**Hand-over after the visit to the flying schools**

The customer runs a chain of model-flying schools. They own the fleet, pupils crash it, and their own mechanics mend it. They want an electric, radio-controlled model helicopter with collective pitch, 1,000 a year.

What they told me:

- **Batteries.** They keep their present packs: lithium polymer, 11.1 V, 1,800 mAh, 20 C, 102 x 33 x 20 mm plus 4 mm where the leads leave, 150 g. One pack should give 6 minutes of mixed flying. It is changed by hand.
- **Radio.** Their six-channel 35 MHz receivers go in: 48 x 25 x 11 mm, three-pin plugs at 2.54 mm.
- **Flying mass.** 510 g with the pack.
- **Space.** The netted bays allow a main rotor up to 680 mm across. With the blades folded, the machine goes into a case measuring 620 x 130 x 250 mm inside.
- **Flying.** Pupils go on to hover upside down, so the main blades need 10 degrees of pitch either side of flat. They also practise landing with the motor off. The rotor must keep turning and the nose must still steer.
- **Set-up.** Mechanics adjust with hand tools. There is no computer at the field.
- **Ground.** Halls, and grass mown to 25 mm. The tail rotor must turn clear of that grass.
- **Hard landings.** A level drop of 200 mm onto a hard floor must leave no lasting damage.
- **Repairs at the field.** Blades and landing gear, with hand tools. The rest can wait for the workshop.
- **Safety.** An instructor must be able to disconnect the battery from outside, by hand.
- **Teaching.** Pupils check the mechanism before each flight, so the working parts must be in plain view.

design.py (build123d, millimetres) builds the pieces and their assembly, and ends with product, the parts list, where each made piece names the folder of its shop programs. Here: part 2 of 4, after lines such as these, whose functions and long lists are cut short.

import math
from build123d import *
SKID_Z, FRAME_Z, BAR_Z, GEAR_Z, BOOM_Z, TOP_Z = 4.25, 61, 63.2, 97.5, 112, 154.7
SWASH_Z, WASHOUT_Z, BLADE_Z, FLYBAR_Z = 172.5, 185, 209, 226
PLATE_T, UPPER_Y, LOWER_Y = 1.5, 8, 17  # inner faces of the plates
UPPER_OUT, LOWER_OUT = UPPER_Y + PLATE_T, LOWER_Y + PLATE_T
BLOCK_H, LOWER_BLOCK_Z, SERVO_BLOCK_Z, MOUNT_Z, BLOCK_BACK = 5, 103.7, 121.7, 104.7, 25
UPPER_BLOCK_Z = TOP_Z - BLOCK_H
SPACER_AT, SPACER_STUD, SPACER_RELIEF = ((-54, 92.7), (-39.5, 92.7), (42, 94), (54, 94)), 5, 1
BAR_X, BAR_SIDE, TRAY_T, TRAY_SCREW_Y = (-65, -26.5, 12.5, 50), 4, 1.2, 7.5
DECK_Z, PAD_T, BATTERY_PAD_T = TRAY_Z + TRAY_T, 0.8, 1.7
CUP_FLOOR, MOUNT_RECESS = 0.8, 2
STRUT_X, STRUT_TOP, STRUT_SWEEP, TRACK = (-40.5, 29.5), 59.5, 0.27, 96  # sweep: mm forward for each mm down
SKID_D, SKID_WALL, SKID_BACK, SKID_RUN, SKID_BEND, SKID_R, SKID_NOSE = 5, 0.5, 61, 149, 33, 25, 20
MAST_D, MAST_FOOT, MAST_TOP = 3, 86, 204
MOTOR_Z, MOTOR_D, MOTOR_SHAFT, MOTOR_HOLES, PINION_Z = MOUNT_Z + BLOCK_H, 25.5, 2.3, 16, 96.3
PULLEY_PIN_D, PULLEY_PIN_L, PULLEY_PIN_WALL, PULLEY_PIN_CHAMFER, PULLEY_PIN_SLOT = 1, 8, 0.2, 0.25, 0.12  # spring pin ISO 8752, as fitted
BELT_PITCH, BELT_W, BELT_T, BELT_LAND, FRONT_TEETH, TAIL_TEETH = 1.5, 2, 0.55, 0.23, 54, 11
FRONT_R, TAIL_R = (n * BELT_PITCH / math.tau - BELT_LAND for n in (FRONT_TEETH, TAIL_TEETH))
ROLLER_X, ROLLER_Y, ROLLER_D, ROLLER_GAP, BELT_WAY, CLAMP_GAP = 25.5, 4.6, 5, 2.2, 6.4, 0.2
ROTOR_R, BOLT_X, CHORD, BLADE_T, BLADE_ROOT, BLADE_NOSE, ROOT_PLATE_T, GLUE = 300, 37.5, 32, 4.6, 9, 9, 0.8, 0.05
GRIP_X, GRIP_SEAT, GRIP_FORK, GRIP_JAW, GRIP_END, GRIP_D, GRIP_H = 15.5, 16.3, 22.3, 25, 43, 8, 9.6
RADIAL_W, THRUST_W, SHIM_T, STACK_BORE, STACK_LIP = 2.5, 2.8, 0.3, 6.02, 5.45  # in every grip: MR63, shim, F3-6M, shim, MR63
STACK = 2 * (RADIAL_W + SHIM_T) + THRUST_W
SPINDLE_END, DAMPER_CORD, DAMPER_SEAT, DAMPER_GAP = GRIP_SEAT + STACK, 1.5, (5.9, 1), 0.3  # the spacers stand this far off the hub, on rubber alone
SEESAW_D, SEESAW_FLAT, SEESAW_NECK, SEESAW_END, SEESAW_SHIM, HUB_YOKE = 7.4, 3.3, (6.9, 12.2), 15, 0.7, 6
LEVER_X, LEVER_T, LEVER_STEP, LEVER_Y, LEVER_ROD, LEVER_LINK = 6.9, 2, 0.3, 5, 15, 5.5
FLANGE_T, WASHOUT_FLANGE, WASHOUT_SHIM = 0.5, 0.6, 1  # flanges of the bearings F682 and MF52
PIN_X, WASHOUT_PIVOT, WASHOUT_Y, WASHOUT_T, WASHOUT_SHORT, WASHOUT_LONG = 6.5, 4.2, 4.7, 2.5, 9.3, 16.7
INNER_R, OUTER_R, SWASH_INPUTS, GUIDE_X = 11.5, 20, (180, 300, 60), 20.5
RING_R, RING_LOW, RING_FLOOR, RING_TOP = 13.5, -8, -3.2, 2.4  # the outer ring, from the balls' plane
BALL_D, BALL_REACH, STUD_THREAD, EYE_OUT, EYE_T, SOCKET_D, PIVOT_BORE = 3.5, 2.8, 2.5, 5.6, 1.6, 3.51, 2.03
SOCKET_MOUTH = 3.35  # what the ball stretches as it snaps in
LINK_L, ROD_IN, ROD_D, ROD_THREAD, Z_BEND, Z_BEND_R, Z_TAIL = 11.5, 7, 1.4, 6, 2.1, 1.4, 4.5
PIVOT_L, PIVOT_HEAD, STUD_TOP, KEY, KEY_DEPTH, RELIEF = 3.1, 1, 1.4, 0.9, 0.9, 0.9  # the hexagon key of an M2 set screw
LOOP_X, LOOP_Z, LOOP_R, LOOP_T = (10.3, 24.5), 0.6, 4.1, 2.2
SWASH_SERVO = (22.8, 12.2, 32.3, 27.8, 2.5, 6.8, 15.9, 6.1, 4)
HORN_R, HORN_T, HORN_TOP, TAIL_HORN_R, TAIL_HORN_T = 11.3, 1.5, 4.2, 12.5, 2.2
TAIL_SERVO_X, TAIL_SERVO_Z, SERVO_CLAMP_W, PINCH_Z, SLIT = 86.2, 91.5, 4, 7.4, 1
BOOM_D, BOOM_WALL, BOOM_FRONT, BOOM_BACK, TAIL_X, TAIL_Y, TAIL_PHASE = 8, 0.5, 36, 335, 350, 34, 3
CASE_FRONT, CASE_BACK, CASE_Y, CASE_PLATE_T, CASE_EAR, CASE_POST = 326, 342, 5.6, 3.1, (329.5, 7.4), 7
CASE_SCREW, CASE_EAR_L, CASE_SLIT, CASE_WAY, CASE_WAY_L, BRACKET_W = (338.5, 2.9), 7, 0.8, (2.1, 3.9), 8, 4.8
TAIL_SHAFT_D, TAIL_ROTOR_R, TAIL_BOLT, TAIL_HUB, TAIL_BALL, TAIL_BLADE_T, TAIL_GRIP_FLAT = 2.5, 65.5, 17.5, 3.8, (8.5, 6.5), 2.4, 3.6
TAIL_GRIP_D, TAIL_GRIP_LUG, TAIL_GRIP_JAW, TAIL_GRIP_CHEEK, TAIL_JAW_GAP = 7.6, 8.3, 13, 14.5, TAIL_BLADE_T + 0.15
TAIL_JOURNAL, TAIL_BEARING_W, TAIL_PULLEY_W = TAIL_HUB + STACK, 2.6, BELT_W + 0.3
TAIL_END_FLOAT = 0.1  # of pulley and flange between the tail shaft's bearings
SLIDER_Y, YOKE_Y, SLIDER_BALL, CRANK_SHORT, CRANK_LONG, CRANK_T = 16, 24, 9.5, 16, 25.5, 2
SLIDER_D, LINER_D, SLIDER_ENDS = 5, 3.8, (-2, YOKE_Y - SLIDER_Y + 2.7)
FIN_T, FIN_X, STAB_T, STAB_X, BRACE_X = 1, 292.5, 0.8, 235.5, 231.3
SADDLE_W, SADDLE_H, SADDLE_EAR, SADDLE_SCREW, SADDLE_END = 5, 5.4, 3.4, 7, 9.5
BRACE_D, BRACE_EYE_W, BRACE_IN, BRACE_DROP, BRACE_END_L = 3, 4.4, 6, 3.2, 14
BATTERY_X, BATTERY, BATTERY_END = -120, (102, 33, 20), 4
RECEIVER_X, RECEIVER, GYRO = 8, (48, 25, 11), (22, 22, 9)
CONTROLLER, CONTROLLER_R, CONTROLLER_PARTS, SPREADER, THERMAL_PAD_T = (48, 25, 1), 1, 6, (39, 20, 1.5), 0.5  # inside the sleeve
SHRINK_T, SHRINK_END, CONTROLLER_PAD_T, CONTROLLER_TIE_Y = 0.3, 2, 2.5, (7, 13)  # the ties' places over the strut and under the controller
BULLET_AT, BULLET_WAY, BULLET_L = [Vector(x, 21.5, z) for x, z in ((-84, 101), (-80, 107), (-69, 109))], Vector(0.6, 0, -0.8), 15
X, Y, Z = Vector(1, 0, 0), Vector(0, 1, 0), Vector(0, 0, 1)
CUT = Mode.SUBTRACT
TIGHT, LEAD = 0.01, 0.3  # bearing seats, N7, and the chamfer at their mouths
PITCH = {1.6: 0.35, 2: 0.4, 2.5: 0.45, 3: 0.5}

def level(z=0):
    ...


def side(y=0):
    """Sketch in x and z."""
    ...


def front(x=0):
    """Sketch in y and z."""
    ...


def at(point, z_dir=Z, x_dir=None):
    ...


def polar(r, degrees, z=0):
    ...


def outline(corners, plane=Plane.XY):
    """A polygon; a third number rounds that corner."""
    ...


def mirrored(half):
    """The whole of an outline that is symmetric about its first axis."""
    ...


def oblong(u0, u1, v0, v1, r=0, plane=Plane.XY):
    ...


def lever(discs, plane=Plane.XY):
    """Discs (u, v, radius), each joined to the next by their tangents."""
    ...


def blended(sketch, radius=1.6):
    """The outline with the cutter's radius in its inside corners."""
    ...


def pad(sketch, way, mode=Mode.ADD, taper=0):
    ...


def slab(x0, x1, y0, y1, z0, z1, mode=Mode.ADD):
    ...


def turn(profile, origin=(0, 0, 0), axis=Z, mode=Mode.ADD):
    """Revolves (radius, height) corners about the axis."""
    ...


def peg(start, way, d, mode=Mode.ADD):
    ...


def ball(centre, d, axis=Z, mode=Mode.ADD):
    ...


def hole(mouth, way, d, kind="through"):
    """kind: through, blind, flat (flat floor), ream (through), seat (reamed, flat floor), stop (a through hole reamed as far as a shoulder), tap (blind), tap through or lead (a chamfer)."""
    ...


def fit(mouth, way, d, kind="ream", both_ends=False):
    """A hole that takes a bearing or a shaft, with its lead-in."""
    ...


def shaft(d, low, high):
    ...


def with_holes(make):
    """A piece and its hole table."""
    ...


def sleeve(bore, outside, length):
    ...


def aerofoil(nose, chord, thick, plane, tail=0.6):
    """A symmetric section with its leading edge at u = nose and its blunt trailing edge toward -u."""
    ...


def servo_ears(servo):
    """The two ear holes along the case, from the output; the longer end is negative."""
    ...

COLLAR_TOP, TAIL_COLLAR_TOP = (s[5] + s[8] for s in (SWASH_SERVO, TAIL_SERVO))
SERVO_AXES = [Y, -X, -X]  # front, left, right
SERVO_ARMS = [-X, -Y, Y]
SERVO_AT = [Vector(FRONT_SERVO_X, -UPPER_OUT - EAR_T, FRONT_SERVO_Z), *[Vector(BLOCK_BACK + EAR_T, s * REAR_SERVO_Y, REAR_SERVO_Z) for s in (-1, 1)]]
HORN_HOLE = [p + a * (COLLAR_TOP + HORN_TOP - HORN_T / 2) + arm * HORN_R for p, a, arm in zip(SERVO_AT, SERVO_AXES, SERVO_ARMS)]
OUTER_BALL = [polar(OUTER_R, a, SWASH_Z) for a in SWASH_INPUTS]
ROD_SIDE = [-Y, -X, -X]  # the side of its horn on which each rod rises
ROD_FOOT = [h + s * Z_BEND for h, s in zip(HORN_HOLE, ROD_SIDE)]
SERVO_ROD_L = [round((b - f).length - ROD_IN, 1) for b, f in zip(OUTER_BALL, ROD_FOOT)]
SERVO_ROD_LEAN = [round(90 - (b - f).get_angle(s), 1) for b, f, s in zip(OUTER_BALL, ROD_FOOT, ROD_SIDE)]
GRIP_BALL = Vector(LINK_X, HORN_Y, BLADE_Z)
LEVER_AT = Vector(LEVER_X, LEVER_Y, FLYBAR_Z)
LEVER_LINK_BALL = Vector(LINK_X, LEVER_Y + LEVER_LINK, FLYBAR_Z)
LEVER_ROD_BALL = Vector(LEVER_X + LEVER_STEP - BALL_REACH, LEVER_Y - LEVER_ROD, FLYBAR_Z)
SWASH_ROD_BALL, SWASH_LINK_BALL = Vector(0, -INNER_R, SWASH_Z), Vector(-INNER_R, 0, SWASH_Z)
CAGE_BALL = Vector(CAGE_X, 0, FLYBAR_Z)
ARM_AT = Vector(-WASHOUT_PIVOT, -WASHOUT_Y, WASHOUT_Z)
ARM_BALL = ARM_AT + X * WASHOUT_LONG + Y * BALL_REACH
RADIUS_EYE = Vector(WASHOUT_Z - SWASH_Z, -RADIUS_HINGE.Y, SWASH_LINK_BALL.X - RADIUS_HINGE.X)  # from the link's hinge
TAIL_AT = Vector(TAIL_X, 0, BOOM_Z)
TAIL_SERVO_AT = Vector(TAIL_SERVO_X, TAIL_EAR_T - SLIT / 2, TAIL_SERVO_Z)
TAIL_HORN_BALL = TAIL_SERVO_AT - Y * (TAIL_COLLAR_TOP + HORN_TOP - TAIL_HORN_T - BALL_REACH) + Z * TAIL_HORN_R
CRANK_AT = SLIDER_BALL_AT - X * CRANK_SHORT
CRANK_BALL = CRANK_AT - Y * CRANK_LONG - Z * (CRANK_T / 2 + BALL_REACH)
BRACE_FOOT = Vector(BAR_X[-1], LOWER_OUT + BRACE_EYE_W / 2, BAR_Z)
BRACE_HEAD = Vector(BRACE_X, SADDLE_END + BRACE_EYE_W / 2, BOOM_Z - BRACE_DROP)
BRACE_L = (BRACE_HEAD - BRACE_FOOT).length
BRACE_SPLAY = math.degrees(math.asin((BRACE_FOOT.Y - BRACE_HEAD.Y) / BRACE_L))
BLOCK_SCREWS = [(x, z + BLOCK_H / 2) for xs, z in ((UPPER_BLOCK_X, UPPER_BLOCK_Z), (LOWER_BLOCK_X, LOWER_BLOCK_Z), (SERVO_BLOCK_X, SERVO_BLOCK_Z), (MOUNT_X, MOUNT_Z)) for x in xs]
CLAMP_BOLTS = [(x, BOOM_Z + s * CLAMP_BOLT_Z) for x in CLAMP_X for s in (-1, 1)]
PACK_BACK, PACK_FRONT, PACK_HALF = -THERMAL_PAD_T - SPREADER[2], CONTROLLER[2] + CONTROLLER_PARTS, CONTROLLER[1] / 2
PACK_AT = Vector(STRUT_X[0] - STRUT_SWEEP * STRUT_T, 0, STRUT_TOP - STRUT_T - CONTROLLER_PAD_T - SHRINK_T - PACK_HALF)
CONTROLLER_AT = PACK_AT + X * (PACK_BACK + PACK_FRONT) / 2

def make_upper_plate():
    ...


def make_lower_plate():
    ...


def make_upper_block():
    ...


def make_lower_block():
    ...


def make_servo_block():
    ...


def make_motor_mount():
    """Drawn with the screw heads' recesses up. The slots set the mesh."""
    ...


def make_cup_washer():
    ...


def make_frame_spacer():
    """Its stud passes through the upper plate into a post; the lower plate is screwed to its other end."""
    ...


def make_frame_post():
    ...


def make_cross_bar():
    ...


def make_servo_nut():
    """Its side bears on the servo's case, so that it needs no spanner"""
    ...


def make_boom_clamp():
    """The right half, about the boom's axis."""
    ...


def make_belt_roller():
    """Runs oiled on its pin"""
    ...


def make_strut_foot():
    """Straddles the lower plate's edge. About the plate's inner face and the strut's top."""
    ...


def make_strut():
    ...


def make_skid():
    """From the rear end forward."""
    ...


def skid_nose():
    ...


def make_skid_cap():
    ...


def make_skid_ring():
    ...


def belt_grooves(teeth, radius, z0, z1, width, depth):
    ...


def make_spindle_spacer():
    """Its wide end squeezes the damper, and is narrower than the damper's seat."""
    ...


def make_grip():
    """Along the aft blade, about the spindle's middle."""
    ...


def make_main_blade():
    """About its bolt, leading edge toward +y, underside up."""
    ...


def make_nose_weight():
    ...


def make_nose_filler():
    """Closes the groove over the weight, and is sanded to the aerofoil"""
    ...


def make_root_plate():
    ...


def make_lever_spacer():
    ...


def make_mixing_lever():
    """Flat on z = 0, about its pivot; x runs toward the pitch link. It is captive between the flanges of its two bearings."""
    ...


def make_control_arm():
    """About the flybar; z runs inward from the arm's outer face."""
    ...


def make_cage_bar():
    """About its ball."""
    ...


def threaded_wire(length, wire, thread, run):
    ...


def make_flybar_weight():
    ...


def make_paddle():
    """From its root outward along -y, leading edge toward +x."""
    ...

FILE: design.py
def make_washout_base():
    face, half = WASHOUT_Y + WASHOUT_FLANGE - WASHOUT_SHIM, 3
    with BuildPart() as base:
        corners = [(-8.4, -1.2, 1), (-6.6, -face, 0.8), (-1.8, -face, 0.8), (2.6, -2.9, 3), (8.4, -1.7, 1.2)]
        pad(outline([*corners, *[(-x, -y, r) for x, y, r in corners]], level(-half)), Z * 2 * half)
        hole((0, 0, half), -Z * 2 * half, MAST_D + 0.05, "ream")
        for s in (-1, 1):
            hole((s * PIN_X, 0, half), -Z * 2 * half, 1.35)
            hole((s * WASHOUT_PIVOT, s * face, 0), -Y * s * 3.8, 2, "tap")
    return base.part


def make_washout_arm():
    with BuildPart() as arm:
        pad(lever([(-WASHOUT_SHORT, 0, 2.2), (0, 0, 3.4), (WASHOUT_LONG, 0, 2.2)]), Z * WASHOUT_T)
        fit((0, 0, WASHOUT_T), -Z * WASHOUT_T, 5 - TIGHT)  # bearing MF52, whose flange keeps the arm on
        for x in (-WASHOUT_SHORT, WASHOUT_LONG):
            hole((x, 0, WASHOUT_T), -Z * WASHOUT_T, 1.6, "tap through")
        pad(lever([(6, 0, 1.2), (12.5, 0, 1.2)]), Z * WASHOUT_T, CUT)
    return arm.part


def make_inner_ring():
    r = INNER_R - BALL_REACH
    with BuildPart() as ring:
        turn([(0, -7.2), (5.75, -7.2), (6 + TIGHT / 2, -6.95), (6 + TIGHT / 2, -3.2), (6.7, -3.2), (6.7, -2.4), (r, -2.4), (r, 2), (r - 0.5, 2.5), (0, 2.5)])  # bearing 6701
        hole((0, 0, 2.5), -Z * 9.7, 8)
        fit((0, 0, 2.5), -Z * 4.25, 9 - TIGHT, "seat")  # spherical bearing
        for a in range(0, 360, 90):
            hole(polar(r, a), polar(-4.6, a), 1.6, "tap through")
    return ring.part


def turned_outer_ring():
    with BuildPart() as blank:
        turn([(0, RING_LOW), (RING_R, RING_LOW), (17.5, -RING_TOP), (17.5, RING_TOP), (0, RING_TOP)])
    return blank.part


def make_outer_ring():
    face, ring, low = OUTER_R - BALL_REACH, RING_R, RING_LOW
    with BuildPart() as piece:
        with BuildSketch(level(low)) as plan:
            Circle(ring)
            for a in (0, *SWASH_INPUTS):
                with Locations(Rot(0, 0, a) * Pos(face - 3, 0)):
                    Rectangle(6, 5)
        pad(blended(plan.sketch), Z * (RING_TOP - low))
        add(turned_outer_ring(), mode=Mode.INTERSECT)
        hole((0, 0, RING_TOP), Z * (RING_FLOOR - RING_TOP), 29.2, "flat")
        hole((0, 0, RING_FLOOR), Z * (low - RING_FLOOR), 16.6)
        fit((0, 0, RING_FLOOR), -Z * 4, 18 - TIGHT, "seat")  # bearing 6701
        for a in SWASH_INPUTS:
            hole(polar(face, a), polar(-3, a), 1.6, "tap through")
        hole((face, 0, 0), -X * 3, 1.55)
    return piece.part


# ================================================================ balls, links and rods
def stud_thread(z):
    """M1.6 below a shoulder at z, with its relief."""
    return [(0.58, z), (0.58, z - RELIEF), (0.8, z - RELIEF), (0.8, z - STUD_THREAD + 0.25), (0.55, z - STUD_THREAD), (0, z - STUD_THREAD)]


def key_socket(top):
    pad(hexagon(KEY, top), -Z * KEY_DEPTH, CUT)
    hole((0, 0, top), -Z * (KEY_DEPTH + 0.2), KEY + 0.05, "blind")


def make_ball_stud():
    with BuildPart() as stud:
        turn([(0, 0), (0.8, 0), (0.8, -2.2), (1.4, -2.2), (1.4, -BALL_REACH), *stud_thread(-BALL_REACH)])
        ball((0, 0, 0), BALL_D)
        slab(-2, 2, -2, 2, STUD_TOP, 2, CUT)
        key_socket(STUD_TOP)
    return stud.part


def make_pivot_screw():
    with BuildPart() as screw:
        turn([(0, PIVOT_L + PIVOT_HEAD), (1.6, PIVOT_L + PIVOT_HEAD), (1.6, PIVOT_L), (1, PIVOT_L), (1, 0), *stud_thread(0)])
        key_socket(PIVOT_L + PIVOT_HEAD)
    return screw.part


def eye(centre):
    turn(mirrored([(0, EYE_T / 2), (EYE_OUT / 2, EYE_T / 2, 0.4)]), centre)


def socket(centre):
    """Snaps over a 3.5 mm ball from either side; each mouth has a lead-in of 45 degrees."""
    mouth, face = SOCKET_MOUTH / 2, EYE_T / 2
    lip = math.sqrt((SOCKET_D / 2) ** 2 - mouth ** 2)
    ball(centre, SOCKET_D, mode=CUT)
    turn(mirrored([(0, face), (mouth + face - lip, face), (mouth, lip)]), centre, mode=CUT)


def stem(start, end, width):
    way = Vector(end) - Vector(start)
    pad(oblong(-width / 2, width / 2, -0.7, 0.7, 0.3, Plane(at(start, way, Z.cross(way)))), way)


def make_ball_link():
    with BuildPart() as link:
        eye((0, 0, 0))
        turn([(0, 2), (0.6, 2), (0.62, 3.2), (1.5, 4.6), (1.5, LINK_L), (0, LINK_L)], axis=X)
        stem((2, 0, 0), (4.8, 0, 0), 2.4)
        socket((0, 0, 0))
        hole((LINK_L, 0, 0), -X * (LINK_L - ROD_IN + 0.7), 1.6, "tap")
    return link.part


def make_pitch_link():
    ends = (0, 0, 0), ((LEVER_LINK_BALL - GRIP_BALL).length, 0, 0)
    with BuildPart() as link:
        stem(*ends, 2.6)
        for end in ends:
            eye(end)
            socket(end)
    return link.part


def make_looped_link():
    """From the flybar's ball down; the loop passes round the spindle."""
    length = (CAGE_BALL - ARM_BALL).length
    with BuildPart() as link:
        for radius, mode in ((LOOP_R + 1.6, Mode.ADD), (LOOP_R, CUT)):
            pad(lever([(x, LOOP_Z, radius) for x in LOOP_X], side(LOOP_T / 2)), -Y * LOOP_T, mode)
        stem((0, 0, 0), (5.6, 0, 0), 2)
        stem((29.2, 0, 0), (length, 0, 0), 2)
        for x in (0, length):
            eye((x, 0, 0))
            socket((x, 0, 0))
    return link.part


def make_radius_link():
    """Hinged about y at the origin, and cranked to its ball."""
    end = RADIUS_EYE
    with BuildPart() as link:
        peg((0, -PIVOT_L / 2 + 0.1, 0), Y * (PIVOT_L - 0.2), 4.2)
        stem((0, 0, 0), end - Vector(2.2, 0.5, 0), 2.4)
        eye(end)
        socket(end)
        hole((0, -PIVOT_L / 2 + 0.1, 0), Y * (PIVOT_L - 0.2), PIVOT_BORE, "ream")
    return link.part


def make_tail_link():
    end = (TAIL_Y - YOKE_Y, 0, 0)
    with BuildPart() as link:
        peg((0, 0, -PIVOT_L / 2 + 0.1), Z * (PIVOT_L - 0.2), 4.2)
        stem((0, 0, 0), end, 2.4)
        eye(end)
        socket(end)
        hole((0, 0, -PIVOT_L / 2 + 0.1), Z * (PIVOT_L - 0.2), PIVOT_BORE, "ream")
    return link.part


LONG_ROD_L = round((LEVER_ROD_BALL - SWASH_ROD_BALL).length - 2 * ROD_IN, 1)
PUSHROD_L = round((CRANK_BALL - TAIL_HORN_BALL).length - 2 * ROD_IN, 1)


def make_long_rod():
    return threaded_wire(LONG_ROD_L, ROD_D, 1.6, ROD_THREAD)


def make_pushrod():
    return threaded_wire(PUSHROD_L, ROD_D, 1.6, ROD_THREAD)


def servo_rod_thread(k):
    """From the rod's end back."""
    way = Vector(1, 0, math.tan(math.radians(SERVO_ROD_LEAN[k]))).normalized()
    return [Z * Z_BEND + way * (SERVO_ROD_L[k] - back) for back in (0, ROD_THREAD)]


def servo_rod(k):
    """The Z bend passes squarely through the horn along z; the rod rises along x, leaning toward its ball."""
    end, run_out = servo_rod_thread(k)
    with BuildPart() as rod:
        with BuildLine(Plane.XZ) as path:
            FilletPolyline((-Z_TAIL, -Z_BEND), (0, -Z_BEND), (0, Z_BEND), (end.X, end.Z), radius=Z_BEND_R)
        with BuildSketch(Plane((-Z_TAIL, 0, -Z_BEND), z_dir=X)):
            Circle(ROD_D / 2)
        sweep(path=path.wire())
        peg(end, run_out - end, 1.6)
    return rod.part


def make_front_rod():
    return servo_rod(0)


def make_side_rod():
    return servo_rod(1)


# ================================================================ boom and fins
def make_boom():
    return sleeve(BOOM_D - 2 * BOOM_WALL, BOOM_D, BOOM_BACK - BOOM_FRONT)


def make_brace():
    return sleeve(2, BRACE_D, round(BRACE_L - 2 * BRACE_IN, 1))


def make_brace_end():
    way = polar(1, BRACE_SPLAY)
    with BuildPart() as piece:
        peg((0, -BRACE_EYE_W / 2, 0), Y * BRACE_EYE_W, 5)
        turn([(0, 1.5), (1.4, 1.5), (1.6, 4), (2.15, 5.5), (2.15, BRACE_END_L), (0, BRACE_END_L)], axis=way)
        hole((0, -BRACE_EYE_W / 2, 0), Y * BRACE_EYE_W, 2.2)
        hole(way * BRACE_END_L, way * (BRACE_IN - 0.2 - BRACE_END_L), BRACE_D + 0.1, "blind")
    return piece.part


def saddle(length, height):
    """Half a clamp round the boom, which lies along z; its feet stand 0.3 off the boom's middle."""
    pad(outline([(-SADDLE_END, 0.3), (SADDLE_END, 0.3), (SADDLE_END, height, 0.8), (-SADDLE_END, height, 0.8)]), Z * length)
    peg((0, 0, 0), Z * length, BOOM_D, CUT)


def make_fin_saddle():
    with BuildPart() as piece:
        saddle(SADDLE_W, SADDLE_H)
        for s in (-1, 1):
            hole((s * SADDLE_SCREW, SADDLE_H, SADDLE_W / 2), -Y * SADDLE_H, 2.2)
    return piece.part


def make_fin_cap():
    with BuildPart() as piece:
        pad(blended(lever([(0, 0, SADDLE_H)]) + oblong(-SADDLE_END, SADDLE_END, -SADDLE_H - 1, SADDLE_EAR, 0.8)), Z * SADDLE_W)
        slab(-10, 10, -7, 0.3, 0, SADDLE_W, CUT)
        peg((0, 0, 0), Z * SADDLE_W, BOOM_D, CUT)
        for s in (-1, 1):
            hole((s * SADDLE_SCREW, SADDLE_EAR, SADDLE_W / 2), -Y * SADDLE_EAR, 2, "tap through")
    return piece.part


def make_brace_cap():
    with BuildPart() as piece:
        saddle(STAB_X - BRACE_X + SADDLE_W, SADDLE_H)
        for s in (-1, 1):
            hole((s * SADDLE_SCREW, SADDLE_H, SADDLE_W / 2 + STAB_X - BRACE_X), -Y * SADDLE_H, 2, "tap through")
            hole((s * SADDLE_END, BRACE_DROP, SADDLE_W / 2), -X * s * 4.3, 2, "tap")
    return piece.part


def make_fin():
    with BuildPart() as fin:
        pad(outline([(-16.3, 0.7, 1), (7, 31.2, 26), (24, 32.4, 0.6), (17.5, -1.3, 3), (46, -96, 0.8), (28.3, -91, 16)]), Z * FIN_T)
        for window in ([(-1.6, 10.6, 1), (9, 24.8, 14), (17.3, 27.8, 1.5), (13.6, 4.4, 2)],
                       [(-3, -11.5, 1.5), (16, -11.5, 1.5), (26.1, -46, 1.5), (12.2, -46, 1.5)],
                       [(14.6, -51.2, 1.5), (27.7, -51.2, 1.5), (38.2, -88.6, 1.5), (30.6, -85.4, 6)]):
            pad(outline(window), Z * FIN_T, CUT)
        for s in (-1, 1):
            hole((0, s * SADDLE_SCREW, FIN_T), -Z * FIN_T, 2.2)
    return fin.part


def make_stabiliser():
    with BuildPart() as fin:
        pad(outline(mirrored([(-21.5, 0, 3), (8, 42, 18), (22, 45, 0.8), (9, 0, 4)])), Z * STAB_T)
        for s in (-1, 1):
            pad(outline([(-7, s * 12, 1.2), (7.5, s * 12, 1.5), (15.3, s * 39, 1.2), (10, s * 36.5, 5)]), Z * STAB_T, CUT)
            hole((0, s * SADDLE_SCREW, STAB_T), -Z * STAB_T, 2.2)
    return fin.part


def make_servo_clamp():
    """About the boom, which lies along z; the leg hangs toward -y."""
    leg, drop = SLIT / 2 + 2.2, BOOM_Z - TAIL_SERVO_Z
    with BuildPart() as clamp:
        pad(blended(lever([(0, 0, 5.1)]) + oblong(-leg, leg, -PINCH_Z - 2.2, 0)), Z * SERVO_CLAMP_W)
        slab(-leg, -SLIT / 2, -drop - 3, 0, 0, SERVO_CLAMP_W)
        slab(-SLIT / 2, SLIT / 2, -drop, 0, 0, SERVO_CLAMP_W, CUT)
        fit((0, 0, 0), Z * SERVO_CLAMP_W, BOOM_D + 0.08)  # slides along the boom until it is pinched
        hole((leg, -PINCH_Z, SERVO_CLAMP_W / 2), -X * 2.2, 1.7)
        for y in (PINCH_Z, drop - 4, drop):
            hole((-leg, -y, SERVO_CLAMP_W / 2), X * 2.2, 1.6, "tap through")
    return clamp.part


def make_rod_guide():
    with BuildPart() as guide:
        pad(lever([(0, 0, 5.2)], level(-1.8)), Z * 3.6)
        pad(lever([(11.8, 0, 2.7), (15.2, 0, 2.7)], level(-1.8)), Z * 3.6)
        slab(4, 10, -1.3, 1.3, -1.8, 1.8)
        pad(lever([(11.8, 0, 1.7), (15.2, 0, 1.7)], level(-1.8)), Z * 3.6, CUT)
        peg((0, 0, -2), Z * 4, BOOM_D + 0.1, CUT)
    return guide.part


# ================================================================ tail gearbox and rotor, about the tail shaft on the boom's axis
def make_tail_case():
    nose, back, ear, half = CASE_FRONT - TAIL_X, CASE_BACK - TAIL_X, CASE_EAR[0] - TAIL_X, BRACKET_W / 2
    shelf = CRANK_T / 2 + FLANGE_T + SHIM_T - SLIDER_BALL
    with BuildPart() as case:
        pad(blended(lever([(0, 0, 5.1)], front(nose)) + oblong(-2.8, 2.8, 0, 7, 0, front(nose))), X * (-CRANK_SHORT - half - nose))
        pad(oblong(-CASE_Y, CASE_Y, -5.6, 5.6, 1, front(back)), X * (-CRANK_SHORT - half - back))
        pad(outline([(-2.8, 5), (2.8, 5), (2.8, 9.6, 0.6), (-2.8, 9.6, 0.6)], front(nose)), X * CASE_EAR_L)
        slab(-CRANK_SHORT - half, -CRANK_SHORT + half, 1.5, SLIDER_Y + half, shelf, shelf + 3)  # the bellcrank's bracket
        pad(oblong(-CASE_WAY[0], CASE_WAY[0], -CASE_WAY[1], CASE_WAY[1], 1.6, front(back)), -X * CASE_WAY_L, CUT)  # belt way
        slab(nose, back, -CASE_SLIT / 2, CASE_SLIT / 2, 0, 10, CUT)
        fit((nose, 0, 0), X * (BOOM_BACK - CASE_FRONT), BOOM_D + 0.05, "seat")
        hole((ear, -2.8, CASE_EAR[1]), Y * 2.4, 1.7)
        hole((ear, 2.8, CASE_EAR[1]), -Y * 2.4, 1.6, "tap through")
        for s in (-1, 1):
            for t in (-1, 1):
                hole((CASE_SCREW[0] - TAIL_X, s * CASE_Y, t * CASE_SCREW[1]), -Y * s * 4.4, 1.6, "tap through")
        hole((-CRANK_SHORT, SLIDER_Y, shelf), Z * 3, 2, "tap through")
    return case.part


def make_tail_plate():
    x = CASE_SCREW[0] - TAIL_X
    with BuildPart() as plate:
        pad(outline(mirrored([(x - 1.9, 4.8, 1.2), (-7.5, 4.8, 3), (-4, 3.4, 3), (1.5, 4.9, 4), (5, 2.3, 3), (CASE_POST + 2, 1.8, 1.4)])), Z * CASE_PLATE_T)
        hole((0, 0, 0), Z * CASE_PLATE_T, 5.4)
        fit((0, 0, 0), Z * TAIL_BEARING_W, 6 - TIGHT, "stop")  # bearing 682X; the lip takes the rotor's thrust
        hole((-7, 0, CASE_PLATE_T), -Z * CASE_PLATE_T, 3)
        for place in ((x, CASE_SCREW[1]), (x, -CASE_SCREW[1]), (CASE_POST, 0)):
            hole((*place, CASE_PLATE_T), -Z * CASE_PLATE_T, 1.7)
    return plate.part


def make_tail_post():
    with BuildPart() as post:
        peg((0, 0, -CASE_Y), Z * 2 * CASE_Y, 3.5)
        for s in (-1, 1):
            hole((0, 0, s * CASE_Y), -Z * s * 4.1, 1.6, "tap")
    return post.part


TAIL_SHAFT_ENDS = -CASE_Y - CASE_PLATE_T, TAIL_Y + 3
PULLEY_SCREW_Y, SHAFT_FLAT, TAIL_GROOVE = 3.3, 1, (1, 0.62)


def make_tail_shaft():
    with BuildPart() as piece:
        shaft(TAIL_SHAFT_D, *TAIL_SHAFT_ENDS)
        for z in (PULLEY_SCREW_Y, TAIL_Y):  # flats for the set screws
            slab(SHAFT_FLAT, 2, -2, 2, z - 1.25, z + 1.25, CUT)
    return piece.part


def make_tail_pulley():
    half = TAIL_PULLEY_W / 2
    with BuildPart() as pulley:
        turn([(0, -half), (TAIL_R, -half), (TAIL_R, half), (3.7, half), (3.7, CASE_Y - 0.4), (1.8, CASE_Y - 0.4), (1.8, CASE_Y), (0, CASE_Y)])
        belt_grooves(TAIL_TEETH, TAIL_R, -half, half, *TAIL_GROOVE)
        hole((0, 0, -half), Z * (CASE_Y + half), TAIL_SHAFT_D + 0.02, "ream")
        hole((3.7, 0, PULLEY_SCREW_Y), -X * 3, 2, "tap through")
    return pulley.part


def make_tail_flange():
    length = CASE_Y - TAIL_PULLEY_W / 2 - TAIL_END_FLOAT
    with BuildPart() as flange:
        turn([(0, 0), (3.7, 0), (3.7, 0.8), (1.8, 0.8), (1.8, length), (0, length)])
        hole((0, 0, length), -Z * length, TAIL_SHAFT_D + 0.05)
    return flange.part


def make_tail_hub():
    """Its own journals carry the blades' bending; the screws in their ends take the pull alone."""
    journal = (3 - TIGHT) / 2
    with BuildPart() as hub:
        turn(mirrored([(0, TAIL_JOURNAL), (journal - LEAD, TAIL_JOURNAL), (journal, TAIL_JOURNAL - LEAD), (journal, TAIL_HUB), (1.95, TAIL_HUB), (1.95, 3), (2.6, 3), (3, 2.6)]))
        hole((0, -3, 0), Y * 6, TAIL_SHAFT_D + 0.02, "ream")
        hole((3, 0, 0), -X * 2.3, 2, "tap through")
        for s in (-1, 1):
            hole((0, 0, s * TAIL_JOURNAL), -Z * s * 4.3, 1.6, "tap")
    return hub.part


def make_tail_grip():
    """Along z from the tail shaft, leading edge toward +x."""
    root, tip, seat = TAIL_HUB - 0.5, TAIL_BOLT + 3, TAIL_BALL[0] - BALL_REACH
    with BuildPart() as grip:
        peg((0, 0, root), Z * (tip - root), TAIL_GRIP_D)
        pad(outline(mirrored([(1.4, 3.5), (seat, 1.5)]), level(root)), Z * (TAIL_GRIP_LUG - root))
        for s in (-1, 1):
            slab(-4, 4, s * TAIL_GRIP_FLAT, s * 4, TAIL_GRIP_CHEEK, tip, CUT)
        slab(-4, 4, -TAIL_JAW_GAP / 2, TAIL_JAW_GAP / 2, TAIL_GRIP_JAW, tip, CUT)
        hole((0, 0, tip), -Z * (tip - root), STACK_LIP)
        fit((0, 0, tip), -Z * (tip - TAIL_HUB), STACK_BORE, "stop")  # bearings MR63 and F3-6M, a push fit
        hole((0, -TAIL_GRIP_FLAT, TAIL_BOLT), Y * 2 * TAIL_GRIP_FLAT, 1.7)
        hole((seat, 0, TAIL_BALL[1]), -X * 3, 1.6, "tap through")
    return grip.part


def make_tail_blade():
    """About its bolt, along z, leading edge toward +x."""
    span = TAIL_ROTOR_R - TAIL_BOLT
    with BuildPart() as blade:
        loft([aerofoil(nose, chord, thick, level(z), edge) for z, nose, chord, thick, edge in (
            (2, 4.2, 8.6, 1.8, 1.5), (6.5, 5.4, 11.5, 1.9, 1.3), (10, 5.8, 17.6, 2, 0.6), (span - 6, 6, 14, 1.5, 0.6), (span - 2, 5, 12.6, 1.3, 0.6), (span, 3, 10.4, 1.1, 0.6))], ruled=True)
        turn(mirrored([(0, TAIL_BLADE_T / 2), (4 - LEAD, TAIL_BLADE_T / 2), (4, TAIL_BLADE_T / 2 - LEAD)]), axis=Y)
        ball((0, 0, 0), STACK_BORE - 0.12, Y)  # fills the grip's bore under the bolt
        peg((0, -4, 0), Y * 8, 1.75, CUT)
    return blade.part


def make_slider_sleeve():
    """About the slider's bearing."""
    (low, top), r = SLIDER_ENDS, SLIDER_D / 2
    with BuildPart() as piece:
        turn([(0, low), (r + 0.4, low), (r + 0.4, -RADIAL_W / 2), (r, -RADIAL_W / 2), (r, top - 0.15), (r - 0.15, top), (0, top)])
        hole((0, 0, top), -Z * (top - low), LINER_D - 0.06, "ream")
    return piece.part


def make_slider_liner():
    """Runs dry on the tail shaft."""
    (low, top), r = SLIDER_ENDS, LINER_D / 2
    with BuildPart() as liner:
        turn([(0, low), (r, low), (r, top - LEAD), (r - LEAD, top), (0, top)])
        hole((0, 0, top), -Z * (top - low), TAIL_SHAFT_D + 0.12, "ream")
    return liner.part


def make_slider_ring():
    seat = SLIDER_BALL - BALL_REACH
    with BuildPart() as ring:
        pad(blended(lever([(0, 0, 4.9)], level(-1.7)) + oblong(0, seat, -1.8, 1.8, 0, level(-1.7))), Z * 3.4)
        hole((0, 0, 1.7), -Z * 3.4, 7)
        fit((0, 0, 1.7), -Z * (1.7 + RADIAL_W / 2), 8 - TIGHT, "seat")  # bearing MR85
        hole((seat, 0, 0), -X * 3, 1.6, "tap through")
    return ring.part


def make_yoke():
    """About the tail shaft; its hub reaches up to the slider's bearing."""
    face, reach, hub = TAIL_BALL[0] - PIVOT_L / 2, TAIL_BALL[1], YOKE_Y - SLIDER_Y - RADIAL_W / 2
    with BuildPart() as yoke:
        corners = [(2.2, -3.7, 3), (face, reach - 2.4, 1.5), (face, reach + 1.8, 0.5), (face - 3, reach + 1.8, 0.8)]
        pad(outline([*corners, *[(-x, -y, r) for x, y, r in corners]], level(-1.5)), Z * 3)
        peg((0, 0, -1.5), Z * (hub + 1), SLIDER_D + 1.8)
        peg((0, 0, 0), Z * hub, SLIDER_D + 1.1)
        fit((0, 0, hub), -Z * (hub + 1.5), SLIDER_D - 0.02)
        for s in (-1, 1):
            hole((s * face, s * reach, 0), -X * s * 4.5, 1.6, "tap through")
    return yoke.part


def make_bellcrank():
    """Captive between the flanges of its two bearings. The short arm is slim, so that the tail links pass it at full pitch."""
    plane = level(-CRANK_T / 2)
    with BuildPart() as crank:
        pad(blended(lever([(0, -CRANK_LONG, 1.9), (0, 0, 3.6)], plane) + lever([(0, 0, 2), (CRANK_SHORT, 0, 2.7)], plane), 2.1), Z * CRANK_T)
        fit((0, 0, CRANK_T / 2), -Z * CRANK_T, 5 - TIGHT, both_ends=True)  # bearings F682
        hole((CRANK_SHORT, 0, CRANK_T / 2), -Z * CRANK_T, BALL_D + 0.03, "ream")
        hole((0, -CRANK_LONG, CRANK_T / 2), -Z * CRANK_T, 1.6, "tap through")
    return crank.part


# ================================================================ electrics
def make_controller_board():
    with BuildPart() as board:
        pad(oblong(-CONTROLLER[0] / 2, CONTROLLER[0] / 2, -CONTROLLER[1] / 2, CONTROLLER[1] / 2, CONTROLLER_R), Z * CONTROLLER[2])
    return board.part


def block(length, width, height, radius=0):
    with BuildPart() as piece:
        Box(length, width, height, align=(Align.CENTER, Align.CENTER, Align.MIN))
        if radius:
            fillet(piece.edges(), radius)
    return piece.part


def make_heat_spreader():
    """Lies on the board's back, between the solder joints at its two ends"""
    return block(*SPREADER)


def make_controller_sleeve():
    """About the board. Shrunk over board and spreader, and drawn in at its open ends."""
    end = CONTROLLER[0] / 2
    with BuildPart() as piece:
        for wall, mode in ((SHRINK_T, Mode.ADD), (0, CUT)):
            loft([oblong(k - wall - PACK_HALF, PACK_HALF + wall - k, PACK_BACK - wall + k, PACK_FRONT + wall - k, 2 + wall, front(x))
                  for x, k in ((-end - SHRINK_END, 1.4), (-end, 0), (end, 0), (end + SHRINK_END, 1.4))], ruled=True, mode=mode)
    return piece.part

def make_controller_tie():
    """About the controller's middle: over the strut beside its foot, and slanting outward round the controller."""
    (over, under), top, low, half = CONTROLLER_TIE_Y, STRUT_TOP - PACK_AT.Z, -PACK_HALF - SHRINK_T, (PACK_FRONT - PACK_BACK) / 2 + SHRINK_T
    with BuildPart() as tie:
        for wall, mode in ((0.9, Mode.ADD), (0, CUT)):
            corners = [(6.3 + wall, top + wall, 0.4 + wall), (6.3 + wall, top - 3.5, 3), (half + wall, top - 8, 3), (half + wall, low - wall, 2.3 + wall)]
            pad(outline([*corners, *[(-x, z, r) for x, z, r in corners[::-1]]], side(0)), Y * 2 * under, mode)
        pad(outline([(y + w, z) for y, z, w in ((over, top + 1, -1.25), (over, top + 1, 1.25), (under, low - 1, 1.25), (under, low - 1, -1.25))], front(-9)), X * 18, Mode.INTERSECT)
        slab(-2.3, 2.3, under - 2.3, under + 2.3, low - 4, low - 0.4)
    return tie.part


def make_tail_light():
    with BuildPart() as light:
        turn([(0, 0), (1.1, 0), (1.7, 1.5), (1.7, 5), (1.5, 5), (1.5, 9, 1.4), (0, 9)])
    return light.part


def make_battery():
    """Three cells in heat-shrink, with the taped end where the leads leave."""
    length, width, height = BATTERY
    with BuildPart() as battery:
        add(block(length, width, height, 2.5).moved(Pos(length / 2, 0, 0)))
        loft([oblong(-width / 2 + k, width / 2 - k, k, height - k, 2, front(x)) for x, k in ((length - 1, 0.8), (length + 2, 1.2), (length + BATTERY_END, 3))], ruled=True)
    return battery.part


PLUG_Y, PLUG_PINS = [2.54 * k for k in range(-2, 3)], (-2.54, 0, 2.54)  # servo plugs: three pins at 2.54


def make_receiver():
    length, width, height = RECEIVER
    with BuildPart() as receiver:
        add(block(length, width, height, 1))
        slab(length / 2 - 5, length / 2, PLUG_Y[0] - 1.25, PLUG_Y[-1] + 1.25, 1.5, 9.5, CUT)
        for y in PLUG_Y:
            for z in PLUG_PINS:
                peg((length / 2 - 5, y, height / 2 + z), X * 5, 0.8)
    return receiver.part


def make_servo_plug():
    with BuildPart() as plug:
        pad(outline([(-1.15, -3.9), (1.15, -3.9), (1.15, 3.3), (0.55, 3.9), (-1.15, 3.9)], front()), X * 14)
        for z in PLUG_PINS:
            peg((0, 0, z), X * 6, 0.78, CUT)
    return plug.part


def make_extension_joint():
    with BuildPart() as joint:
        add(block(14, 3.8, 8.6, 0.4))
        slab(5, 6.6, -1.2, 1.2, 8, 9.6)
    return joint.part


def make_power_plug():
    with BuildPart() as plug:
        add(block(13.5, 7.5, 16, 0.8))
        for z in (3, 5, 7.85, 11, 13):
            pad(oblong(-8, 8, -5, 5, 0, level(z)) - oblong(-6.4, 6.4, -3.4, 3.4, 0, level(z)), Z * 0.3, CUT)
    return plug.part


def make_bullet_joint():
    """Plug and socket of a motor lead, in heat-shrink."""
    with BuildPart() as joint:
        turn([(0, 0), (1.4, 0), (2, 2), (2, 6.5), (2.2, 6.5), (2.2, BULLET_L - 2), (1.4, BULLET_L), (0, BULLET_L)])
    return joint.part


def make_cable_tie():
    top = DECK_Z + 2 * PAD_T + RECEIVER[2] + GYRO[2]
    inner = [(GYRO[1] / 2, top), (15.6, 73), (LOWER_OUT, 71), (LOWER_OUT, FRAME_Z - 0.4)]
    outer = [(GYRO[1] / 2 + 0.7, top + 0.9), (16.4, 73.5), (LOWER_OUT + 0.9, 71.5), (LOWER_OUT + 0.9, FRAME_Z - 1.3)]
    with BuildPart() as tie:
        for corners, mode in ((outer, Mode.ADD), (inner, CUT)):
            pad(outline([*corners, *[(-y, z) for y, z in corners[::-1]]], front(-1.8)), X * 3.6, mode)
        slab(-3, 3, -LOWER_OUT - 0.9, -LOWER_OUT + 4, FRAME_Z - 3.6, FRAME_Z - 0.4)
    return tie.part


def servo_case(servo):
    """The ears' underside lies on z = 0; the output is on z and the lead leaves at +x."""
    length, width, ears, _, ear_t, up, down, axis, collar = servo
    middle = axis - length / 2
    with BuildPart() as case:
        pad(oblong(axis - length, axis, -width / 2, width / 2, 0.6, level(-down)), Z * (up + down))
        for z in (-1, 3 - down):  # seams of lid and floor
            pad(oblong(-30, 30, -9, 9, 0, level(z)) - oblong(axis - length + 0.25, axis - 0.25, 0.25 - width / 2, width / 2 - 0.25, 0.4, level(z)), Z * 0.25, CUT)
        pad(oblong(middle - ears / 2, middle + ears / 2, -width / 2, width / 2, 1), Z * ear_t)
        peg((0, 0, up), Z * collar, width - 0.6)
        peg((-width / 2 - 0.5, 0, up), Z * collar, width * 0.45)
        peg((0, 0, up + collar), -Z * 2, 4.9, CUT)
        for x in servo_ears(servo):
            peg((x, 0, 0), Z * ear_t, 2.1, CUT)
        for x, y in [(middle + s * (length / 2 - 1.7), t * (width / 2 - 1.7)) for s in (-1, 1) for t in (-1, 1)]:  # the case's screws, sunk in its floor
            peg((x, y, -down), Z * 0.8, 2.4, CUT)
            peg((x, y, 0.8 - down), -Z * 0.6, 1.9)
            for a, b in ((0.6, 0.15), (0.15, 0.6)):
                slab(x - a, x + a, y - b, y + b, -down, 0.6 - down, CUT)
    return case.part


def servo_output(arms, reach, radius, hole_d, thick=HORN_T):
    """Splined output with its horn, from the top of the case's collar."""
    with BuildPart() as output:
        peg((0, 0, -2), Z * 3, 4.8)
        peg((0, 0, 0.4), Z * (HORN_TOP - 0.4), 7)
        for k in range(arms):
            pad(lever([(0, 0, 2.7), (*tuple(polar(reach, 90 * k))[:2], 2)], level(HORN_TOP - thick)), Z * thick)
            for step in range(-2, 1 + (arms > 1)):
                peg(polar(radius + 2.4 * step, 90 * k, HORN_TOP), -Z * thick, hole_d if k == step == 0 else 1, CUT)
        peg((0, 0, HORN_TOP), -Z * 4.6, 2, CUT)
    return output.part


def make_motor_base():
    with BuildPart() as base:
        turn([(3, 0), (11.7, 0), (12.5, 0.8), (12.5, 5.4), (10.8, 5.4), (10.8, 4.2), (4, 4.2), (4, 19), (MOTOR_SHAFT / 2 + 0.02, 19), (MOTOR_SHAFT / 2 + 0.02, 1), (3, 1)])
        for s in (-1, 1):
            peg((s * MOTOR_HOLES / 2, 0, 0), Z * 4.2, 3, CUT)
        for a in (45, 135, 225, 315):  # cooling and lead notches
            peg(polar(7.5, a, 0.6), polar(6, a), 5, CUT)
    return base.part


def make_motor_stator():
    with BuildPart() as stator:
        peg((0, 0, 6), Z * 13, 20.4)
        with PolarLocations(8.5, 9):
            Box(5, 1.4, 40, mode=CUT)
        peg((0, 0, 6), Z * 13, 8, CUT)
    return stator.part


def make_motor_can():
    return sleeve(21, MOTOR_D, 14.6)


def make_motor_cap():
    with BuildPart() as cap:
        turn([(MOTOR_SHAFT / 2, -1.4), (2.5, -1.4), (2.5, 1.5), (10, 1.5), (10.5, 0), (MOTOR_D / 2, 0), (MOTOR_D / 2, 1), (11.3, 1.8), (9.6, 4.6), (4.6, 4.6), (4.6, 6.5), (4.3, 6.8), (MOTOR_SHAFT / 2, 6.8)])
        for k in range(5):
            peg(polar(8, 72 * k + 20, 1), Z * 6, 4.6, CUT)
        peg(polar(5, 308, 4.8), polar(-2, 308), 2.4, CUT)  # the shaft's set screw
    return cap.part


def make_belt():
    """1.5 pitch, 2 wide, about the mast. It is gathered by the rollers and twists a quarter turn in the boom. The teeth are left off"""
    big, roll = FRONT_R + BELT_T, ROLLER_D / 2
    reach = math.hypot(ROLLER_X, ROLLER_Y)
    leave = math.degrees(math.atan2(ROLLER_Y, ROLLER_X) + math.acos((big + roll) / reach))
    centre, flat = Vector(ROLLER_X, ROLLER_Y, 0), lambda p, s: Vector(p.X, s * p.Y, -BELT_W / 2)
    edges = []
    for r, q in ((big, roll), (FRONT_R, roll + BELT_T)):
        edges.append(Edge.make_three_point_arc(flat(polar(r, leave), 1), flat(polar(r, 180), 1), flat(polar(r, leave), -1)))
        for s in (-1, 1):
            edges.append(Edge.make_line(flat(polar(r, leave), s), flat(centre - polar(q, leave), s)))
            edges.append(Edge.make_three_point_arc(*[flat(centre - polar(q, a), s) for a in (leave, (leave + 90) / 2, 90)]))
    edges += [Edge.make_line(*[flat(centre - polar(q, 90), s) for q in (roll, roll + BELT_T)]) for s in (-1, 1)]
    with BuildPart() as belt:
        pad(Face(Wire(edges)), Z * BELT_W)
        for start in (0, 180):
            sections = []
            for f in (k / 8 for k in range(9)):
                land = (ROLLER_Y - roll - BELT_T) * (1 - f) + TAIL_R * f
                sections.append(oblong(land, land + BELT_T, -BELT_W / 2, BELT_W / 2, 0, front(ROLLER_X + (TAIL_X - ROLLER_X) * f)).rotate(Axis.X, start + 90 * f))
            loft(sections)
        revolve(oblong(-BELT_W / 2, BELT_W / 2, TAIL_R, TAIL_R + BELT_T, 0, front(TAIL_X)), Axis((TAIL_X, 0, 0), Y), 180)
    return belt.part


# ================================================================ standard parts
def hexagon(flats, z=0):
    with BuildSketch(level(z)) as sketch:
        RegularPolygon(flats / 2, 6, major_radius=False)
    return sketch.sketch


def cap_screw(d, length):
    head, key = {1.6: (3, 1.5), 2: (3.8, 1.5)}[d]
    with BuildPart() as screw:
        turn([(0, -length), (0.38 * d, -length), (d / 2, 0.12 * d - length), (d / 2, 0), (head / 2, 0), (head / 2, 0.9 * d), (head / 2 - 0.08 * d, d), (0, d)])
        pad(hexagon(key, d), -Z * 0.55 * d, CUT)
    return screw.part


def pan_screw(d, length, head=None, height=None):
    head, height = head or 2 * d, height or 0.8 * d
    with BuildPart() as screw:
        turn([(0, -length), (0.38 * d, -length), (d / 2, 0.12 * d - length), (d / 2, 0), (head / 2, 0), (head / 2, 0.45 * height), (0.3 * head, height), (0, height)])
        for a, b in ((0.25 * head, 0.2), (0.2, 0.25 * head)):
            slab(-a, a, -b, b, 0.35 * height, height, CUT)
    return screw.part


def small_screw(length):
    return pan_screw(2, length, 3, 0.6)


def sunk_screw(length):
    with BuildPart() as screw:
        turn([(0, -length), (0.76, -length), (1, 0.24 - length), (1, -0.5), (1.5, 0), (0, 0)])
        for a, b in ((0.75, 0.2), (0.2, 0.75)):
            slab(-a, a, -b, b, -0.5, 0, CUT)
    return screw.part


def set_screw(length):
    with BuildPart() as screw:
        turn([(0, -length), (0.75, -length), (1, 0.25 - length), (1, 0), (0, 0)])
        pad(hexagon(0.9), -Z * 0.8, CUT)
    return screw.part


def nut(d, height):
    with BuildPart() as piece:
        pad(hexagon(2 * d), Z * height)
        peg((0, 0, 0), Z * height, d, CUT)
    return piece.part


def dowel(d, length):
    with BuildPart() as pin:
        turn([(0, 0), (0.4 * d, 0), (d / 2, 0.1 * d), (d / 2, length - 0.1 * d), (0.4 * d, length), (0, length)])
    return pin.part


def make_pulley_pin():
    """About its middle; the slot faces x, in the line of the load."""
    with BuildPart() as pin:
        Cylinder(PULLEY_PIN_D / 2, PULLEY_PIN_L)
        chamfer(pin.edges().filter_by(GeomType.CIRCLE), PULLEY_PIN_CHAMFER, PULLEY_PIN_WALL / 2)
        Cylinder(PULLEY_PIN_D / 2 - PULLEY_PIN_WALL, PULLEY_PIN_L, mode=CUT)
        with Locations((PULLEY_PIN_D / 2, 0, 0)):
            Box(PULLEY_PIN_D, PULLEY_PIN_SLOT, PULLEY_PIN_L, mode=CUT)
    return pin.part


def knurled_pin(d, length, knurl):
    with BuildPart() as pin:
        add(dowel(d, length))
        peg((0, 0, length - 0.2), -Z * knurl, d + 0.03)
    return pin.part


def bearing(bore, outside, width, inner, shield, flange=None):
    """Inner ring with its raceway, and outer ring with its shields and its row of balls, which is drawn as a rib"""
    depth = (inner - bore) / 4
    raceway = lambda r: [(r, 0.65 * width), (r - depth, 0.55 * width), (r - depth, 0.45 * width), (r, 0.35 * width)]
    with BuildPart() as core:
        turn([(bore / 2, 0), (bore / 2, width), (inner / 2, width), *raceway(inner / 2), (inner / 2, 0)])
    with BuildPart() as ring:
        turn([(inner / 2 + 0.03, 0.2), (shield / 2, 0.2), (shield / 2, 0), (outside / 2, 0), (outside / 2, width), (shield / 2, width), (shield / 2, width - 0.2), (inner / 2 + 0.03, width - 0.2),
              *raceway(inner / 2 + 0.03)])
        if flange:
            turn([(outside / 2, 0), (flange[0] / 2, 0), (flange[0] / 2, flange[1]), (outside / 2, flange[1])])
    return core.part, ring.part


def thrust_bearing():
    """F3-6M: the shaft washer with its cage, whose balls are drawn as a rib, and the housing washer"""
    with BuildPart() as core:
        turn([(1.5, THRUST_W), (2.9, THRUST_W), (2.9, 2), (2.5, 2), (2.5, 1.7), (2.85, 1.7), (2.85, 1.1), (2.5, 1.1), (2.35, 0.7), (2.15, 0.7), (2, 1.1), (1.65, 1.1), (1.65, 1.7), (2, 1.7), (2, 2), (1.5, 2)])
    with BuildPart() as washer:
        turn([(1.6, 0), (3, 0), (3, 0.8), (2.45, 0.8), (2.35, 0.7), (2.15, 0.7), (2.05, 0.8), (1.6, 0.8)])
    return core.part, washer.part


def spherical_bearing():
    with BuildPart() as inner:
        ball((0, 0, 0), 7.2)
        slab(-4, 4, -4, 4, -2.8, 2.8, Mode.INTERSECT)
        peg((0, 0, -3), Z * 6, MAST_D + 0.04, CUT)
    with BuildPart() as race:
        peg((0, 0, -1.75), Z * 3.5, 9)
        ball((0, 0, 0), 7.26, mode=CUT)
    return inner.part, race.part


def make_damper():
    with BuildPart() as ring:
        Torus((MAST_D + DAMPER_CORD) / 2, DAMPER_CORD / 2)
    return ring.part


# ================================================================ placing
def pair(place):
    """A place in the head, and its twin half a turn on."""
    return [place, Rot(0, 0, 180) * place]


TAIL = Pos(TAIL_AT) * Rot(0, TAIL_PHASE, 0)


def tail_pair(place):
    return [TAIL * Rot(0, a, 0) * Pos(0, TAIL_Y, 0) * place for a in (0, 180)]


def both_sides(places, y):
    """Facing outward on the left, then on the right."""
    return [at((x, s * y, z), Y * s) for s in (-1, 1) for x, z in places]


def link_at(centre, toward, axis):
    way = (toward - centre).normalized()
    return at(centre, axis - way * axis.dot(way), way)


def rod_at(k):
    return at(HORN_HOLE[k], ROD_SIDE[k], OUTER_BALL[k] - ROD_FOOT[k])


def mirror_y(point, s):
    return Vector(point.X, s * point.Y, point.Z)


def brace_end_at(eye, other, toward_y):
    way = Vector(other.X - eye.X, 0, other.Z - eye.Z)
    return at(eye, way.cross(Y * toward_y), way)


def pushrod_at(x):
    return TAIL_HORN_BALL + (CRANK_BALL - TAIL_HORN_BALL) * ((x - TAIL_HORN_BALL.X) / (CRANK_BALL.X - TAIL_HORN_BALL.X))


def copies(name, *numbers):
    return [f"{name}-{k}" for k in numbers]


def first(name, count):
    return copies(name, *range(1, count + 1))


if __name__ == "__main__":
    THREADS = {}

    def threaded(name, make):
        """The piece, with its tapped holes listed."""
        piece, table = with_holes(make)
        THREADS[name] = [{"male": False, "d": d, "pitch": PITCH[d], "from": mouth, "to": mouth + way * depth} for kind, mouth, way, d, depth in table if "tap" in kind]
        return piece

    upper_plate, lower_plate, cup, spacer, post, bar = make_upper_plate(), make_lower_plate(), make_cup_washer(), threaded("Frame spacer", make_frame_spacer), threaded("Frame post", make_frame_post), make_cross_bar()
    boom_clamp, roller, foot, strut, skid, skid_cap, skid_ring = make_boom_clamp(), make_belt_roller(), make_strut_foot(), make_strut(), make_skid(), make_skid_cap(), make_skid_ring()
    stud, pivot_screw, ball_link, pitch_link, looped_link = make_ball_stud(), make_pivot_screw(), threaded("Ball link", make_ball_link), make_pitch_link(), make_looped_link()
    radius_link, tail_link, long_rod, side_rod = make_radius_link(), make_tail_link(), make_long_rod(), make_side_rod()
    grip, blade, root_plate, spindle_spacer, damper = threaded("Grip", make_grip), make_main_blade(), make_root_plate(), make_spindle_spacer(), make_damper()
    mixing_lever, lever_spacer, control_arm, cage_bar = threaded("Mixing lever", make_mixing_lever), make_lever_spacer(), make_control_arm(), make_cage_bar()
    nose_weight, nose_filler, servo_nut, controller_tie = make_nose_weight(), make_nose_filler(), make_servo_nut(), make_controller_tie()
    weight, paddle, washout_arm = make_flybar_weight(), threaded("Paddle", make_paddle), threaded("Washout arm", make_washout_arm)
    brace, brace_end, fin_saddle, servo_clamp, rod_guide = make_brace(), make_brace_end(), make_fin_saddle(), make_servo_clamp(), make_rod_guide()
    tail_plate, tail_grip, tail_blade = make_tail_plate(), threaded("Tail grip", make_tail_grip), make_tail_blade()
    swash_servo, swash_horn, plug, bullet = servo_case(SWASH_SERVO), servo_output(1, HORN_R + 0.5, HORN_R, ROD_D + 0.05), make_servo_plug(), make_bullet_joint()
    b683, mr63, b672, b6701, swash_ball = bearing(3, 7, 3, 4.3, 5.8), bearing(3, 6, RADIAL_W, 3.9, 5), bearing(2, 4, 2, 2.7, 3.4), bearing(12, 18, 4, 13.6, 16.4), spherical_bearing()
    mr85, b682x, thrust = bearing(SLIDER_D, 8, RADIAL_W, 6.1, 7), bearing(TAIL_SHAFT_D, 6, TAIL_BEARING_W, 3.7, 5.1), thrust_bearing()
    mf52, f682 = bearing(2, 5, WASHOUT_T, 2.9, 4.2, (6.2, WASHOUT_FLANGE)), bearing(2, 5, LEVER_T / 2 + FLANGE_T, 2.9, 4.1, (6.1, FLANGE_T))
    outer_shim, inner_shim = sleeve(5, 5.9, SHIM_T), sleeve(3.1, 4.2, SHIM_T)
    m2 = {length: cap_screw(2, length) for length in (5, 6, 8, 10, 16, 22)}
    m16 = {length: cap_screw(1.6, length) for length in (5, 8, 10)}
    pan = {length: pan_screw(2, length) for length in (6, 8, 10)}
    pan16 = {length: pan_screw(1.6, length) for length in (4, 6)}
    small = {length: small_screw(length) for length in (3, 4, 4.5, 6, 8)}
    tray_screw, journal_screw = sunk_screw(5), pan_screw(1.6, 4, 2.8, 0.5)
    grub = {length: set_screw(length) for length in (2, 2.5, 3, 4)}
    nut2, lock_nut, nut16, shim, washer = nut(2, 1.6), nut(2, 2.2), nut(1.6, 1.3), sleeve(2.05, 2.8, SHIM_T), sleeve(1.7, 4, 0.3)
    roller_pin, guide_pin, motor_screw = knurled_pin(2, 10, 2.4), dowel(1.2, 20), pan_screw(3, 6, 5.7, 1.65)

    bar_ends = [(x, BAR_Z) for x in BAR_X[:-1]]
    skids = [Pos(SKID_BACK, s * TRACK / 2, SKID_Z) for s in (-1, 1)]
    nose_start, nose_end = skid_nose()
    servos = [at(p, a, Z) for p, a in zip(SERVO_AT, SERVO_AXES)]
    horns = [at(p + a * COLLAR_TOP, a, arm) for p, a, arm in zip(SERVO_AT, SERVO_AXES, SERVO_ARMS)]
    tail_horn = at(TAIL_SERVO_AT - Y * TAIL_COLLAR_TOP, -Y, Z)
    braces = [(mirror_y(BRACE_FOOT, s), mirror_y(BRACE_HEAD, s), s) for s in (-1, 1)]
    mast_bearings = [Pos(0, 0, TOP_Z - 3), Pos(0, 0, LOWER_BLOCK_Z)]
    stacks = [*pair(at((GRIP_SEAT, 0, BLADE_Z), X)), *tail_pair(Pos(0, 0, TAIL_HUB))]  # the main grips, then the tail grips
    grip_bearings, tail_grip_bearings = ([p * Pos(0, 0, z) for z in (0, STACK - RADIAL_W) for p in some] for some in (stacks[:2], stacks[2:]))
    thrust_bearings = [p * Pos(0, 0, RADIAL_W + SHIM_T) for p in stacks]
    lever_bearings = [*pair(at(LEVER_AT - X * FLANGE_T, X)), *pair(at(LEVER_AT + X * (LEVER_T + FLANGE_T), -X))]
    washout_bearings = pair(at(ARM_AT - Y * (WASHOUT_T + WASHOUT_FLANGE), Y))
    seesaw_bearings = pair(at((SEESAW_FLAT + SEESAW_SHIM, 0, FLYBAR_Z), X))
    flybar_bearings = pair(at((0, -SEESAW_END, FLYBAR_Z), Y))
    tail_bearings = both_sides([(TAIL_X, BOOM_Z)], CASE_Y)
    slider_bearing = at(TAIL_AT + Y * (SLIDER_Y - RADIAL_W / 2), Y)
    crank_bearings = [at(CRANK_AT + Z * s * (CRANK_T / 2 + FLANGE_T), -Z * s) for s in (-1, 1)]
    controller = at(CONTROLLER_AT, -X, Y)
    blade_at, tail_ball = Vector(BOLT_X, 0, BLADE_Z), Vector(TAIL_BALL[0], 0, TAIL_BALL[1])
    tail_hinge = tail_ball + Y * (YOKE_Y - TAIL_Y)
    receiver_z = DECK_Z + PAD_T
    gyro_z, receiver_back = receiver_z + RECEIVER[2] + PAD_T, RECEIVER_X + RECEIVER[0]

    assembly = Compound(children=[
        *[at((0, y, 0), -Y) * upper_plate for y in (-UPPER_Y, UPPER_OUT)],  # Upper plate
        *[at((0, y, 0), -Y) * lower_plate for y in (-LOWER_Y, LOWER_OUT)],  # Lower plate
        Pos(0, 0, UPPER_BLOCK_Z) * make_upper_block(),  # Upper block-1
        at((0, 0, LOWER_BLOCK_Z + BLOCK_H), -Z) * make_lower_block(),  # Lower block-1
        Pos(0, 0, SERVO_BLOCK_Z) * make_servo_block(),  # Servo block-1
        at((0, 0, MOTOR_Z), -Z) * make_motor_mount(),  # Motor mount-1
        *[Pos(0, 0, BOOM_Z) * Rot(a, 0, 0) * boom_clamp for a in (180, 0)],  # Boom clamp
        *[Pos(ROLLER_X, s * ROLLER_Y, BOOM_Z) * roller for s in (-1, 1)],  # Belt roller
        *[Pos(ROLLER_X, s * ROLLER_Y, BOOM_Z - 5) * roller_pin for s in (-1, 1)],  # Roller pin
        *[p * cup for p in both_sides(BLOCK_SCREWS, UPPER_OUT)],  # Cup washer
        *[p * cup for p in both_sides(CLAMP_BOLTS, UPPER_OUT)[:4]],  # Cup washer
        *[p * cup for p in both_sides(SPACER_AT, LOWER_OUT)],  # Cup washer
        *[p * cup for p in both_sides(bar_ends, LOWER_OUT)],  # Cup washer
        *[p * m2[6] for p in both_sides(BLOCK_SCREWS[:-2], UPPER_OUT + CUP_FLOOR)],  # Block screw
        *[p * m2[5] for p in both_sides(BLOCK_SCREWS[-2:], UPPER_OUT + CUP_FLOOR)],  # Mount screw
        *[p * m2[22] for p in both_sides(CLAMP_BOLTS, UPPER_OUT + CUP_FLOOR)[:4]],  # Clamp bolt
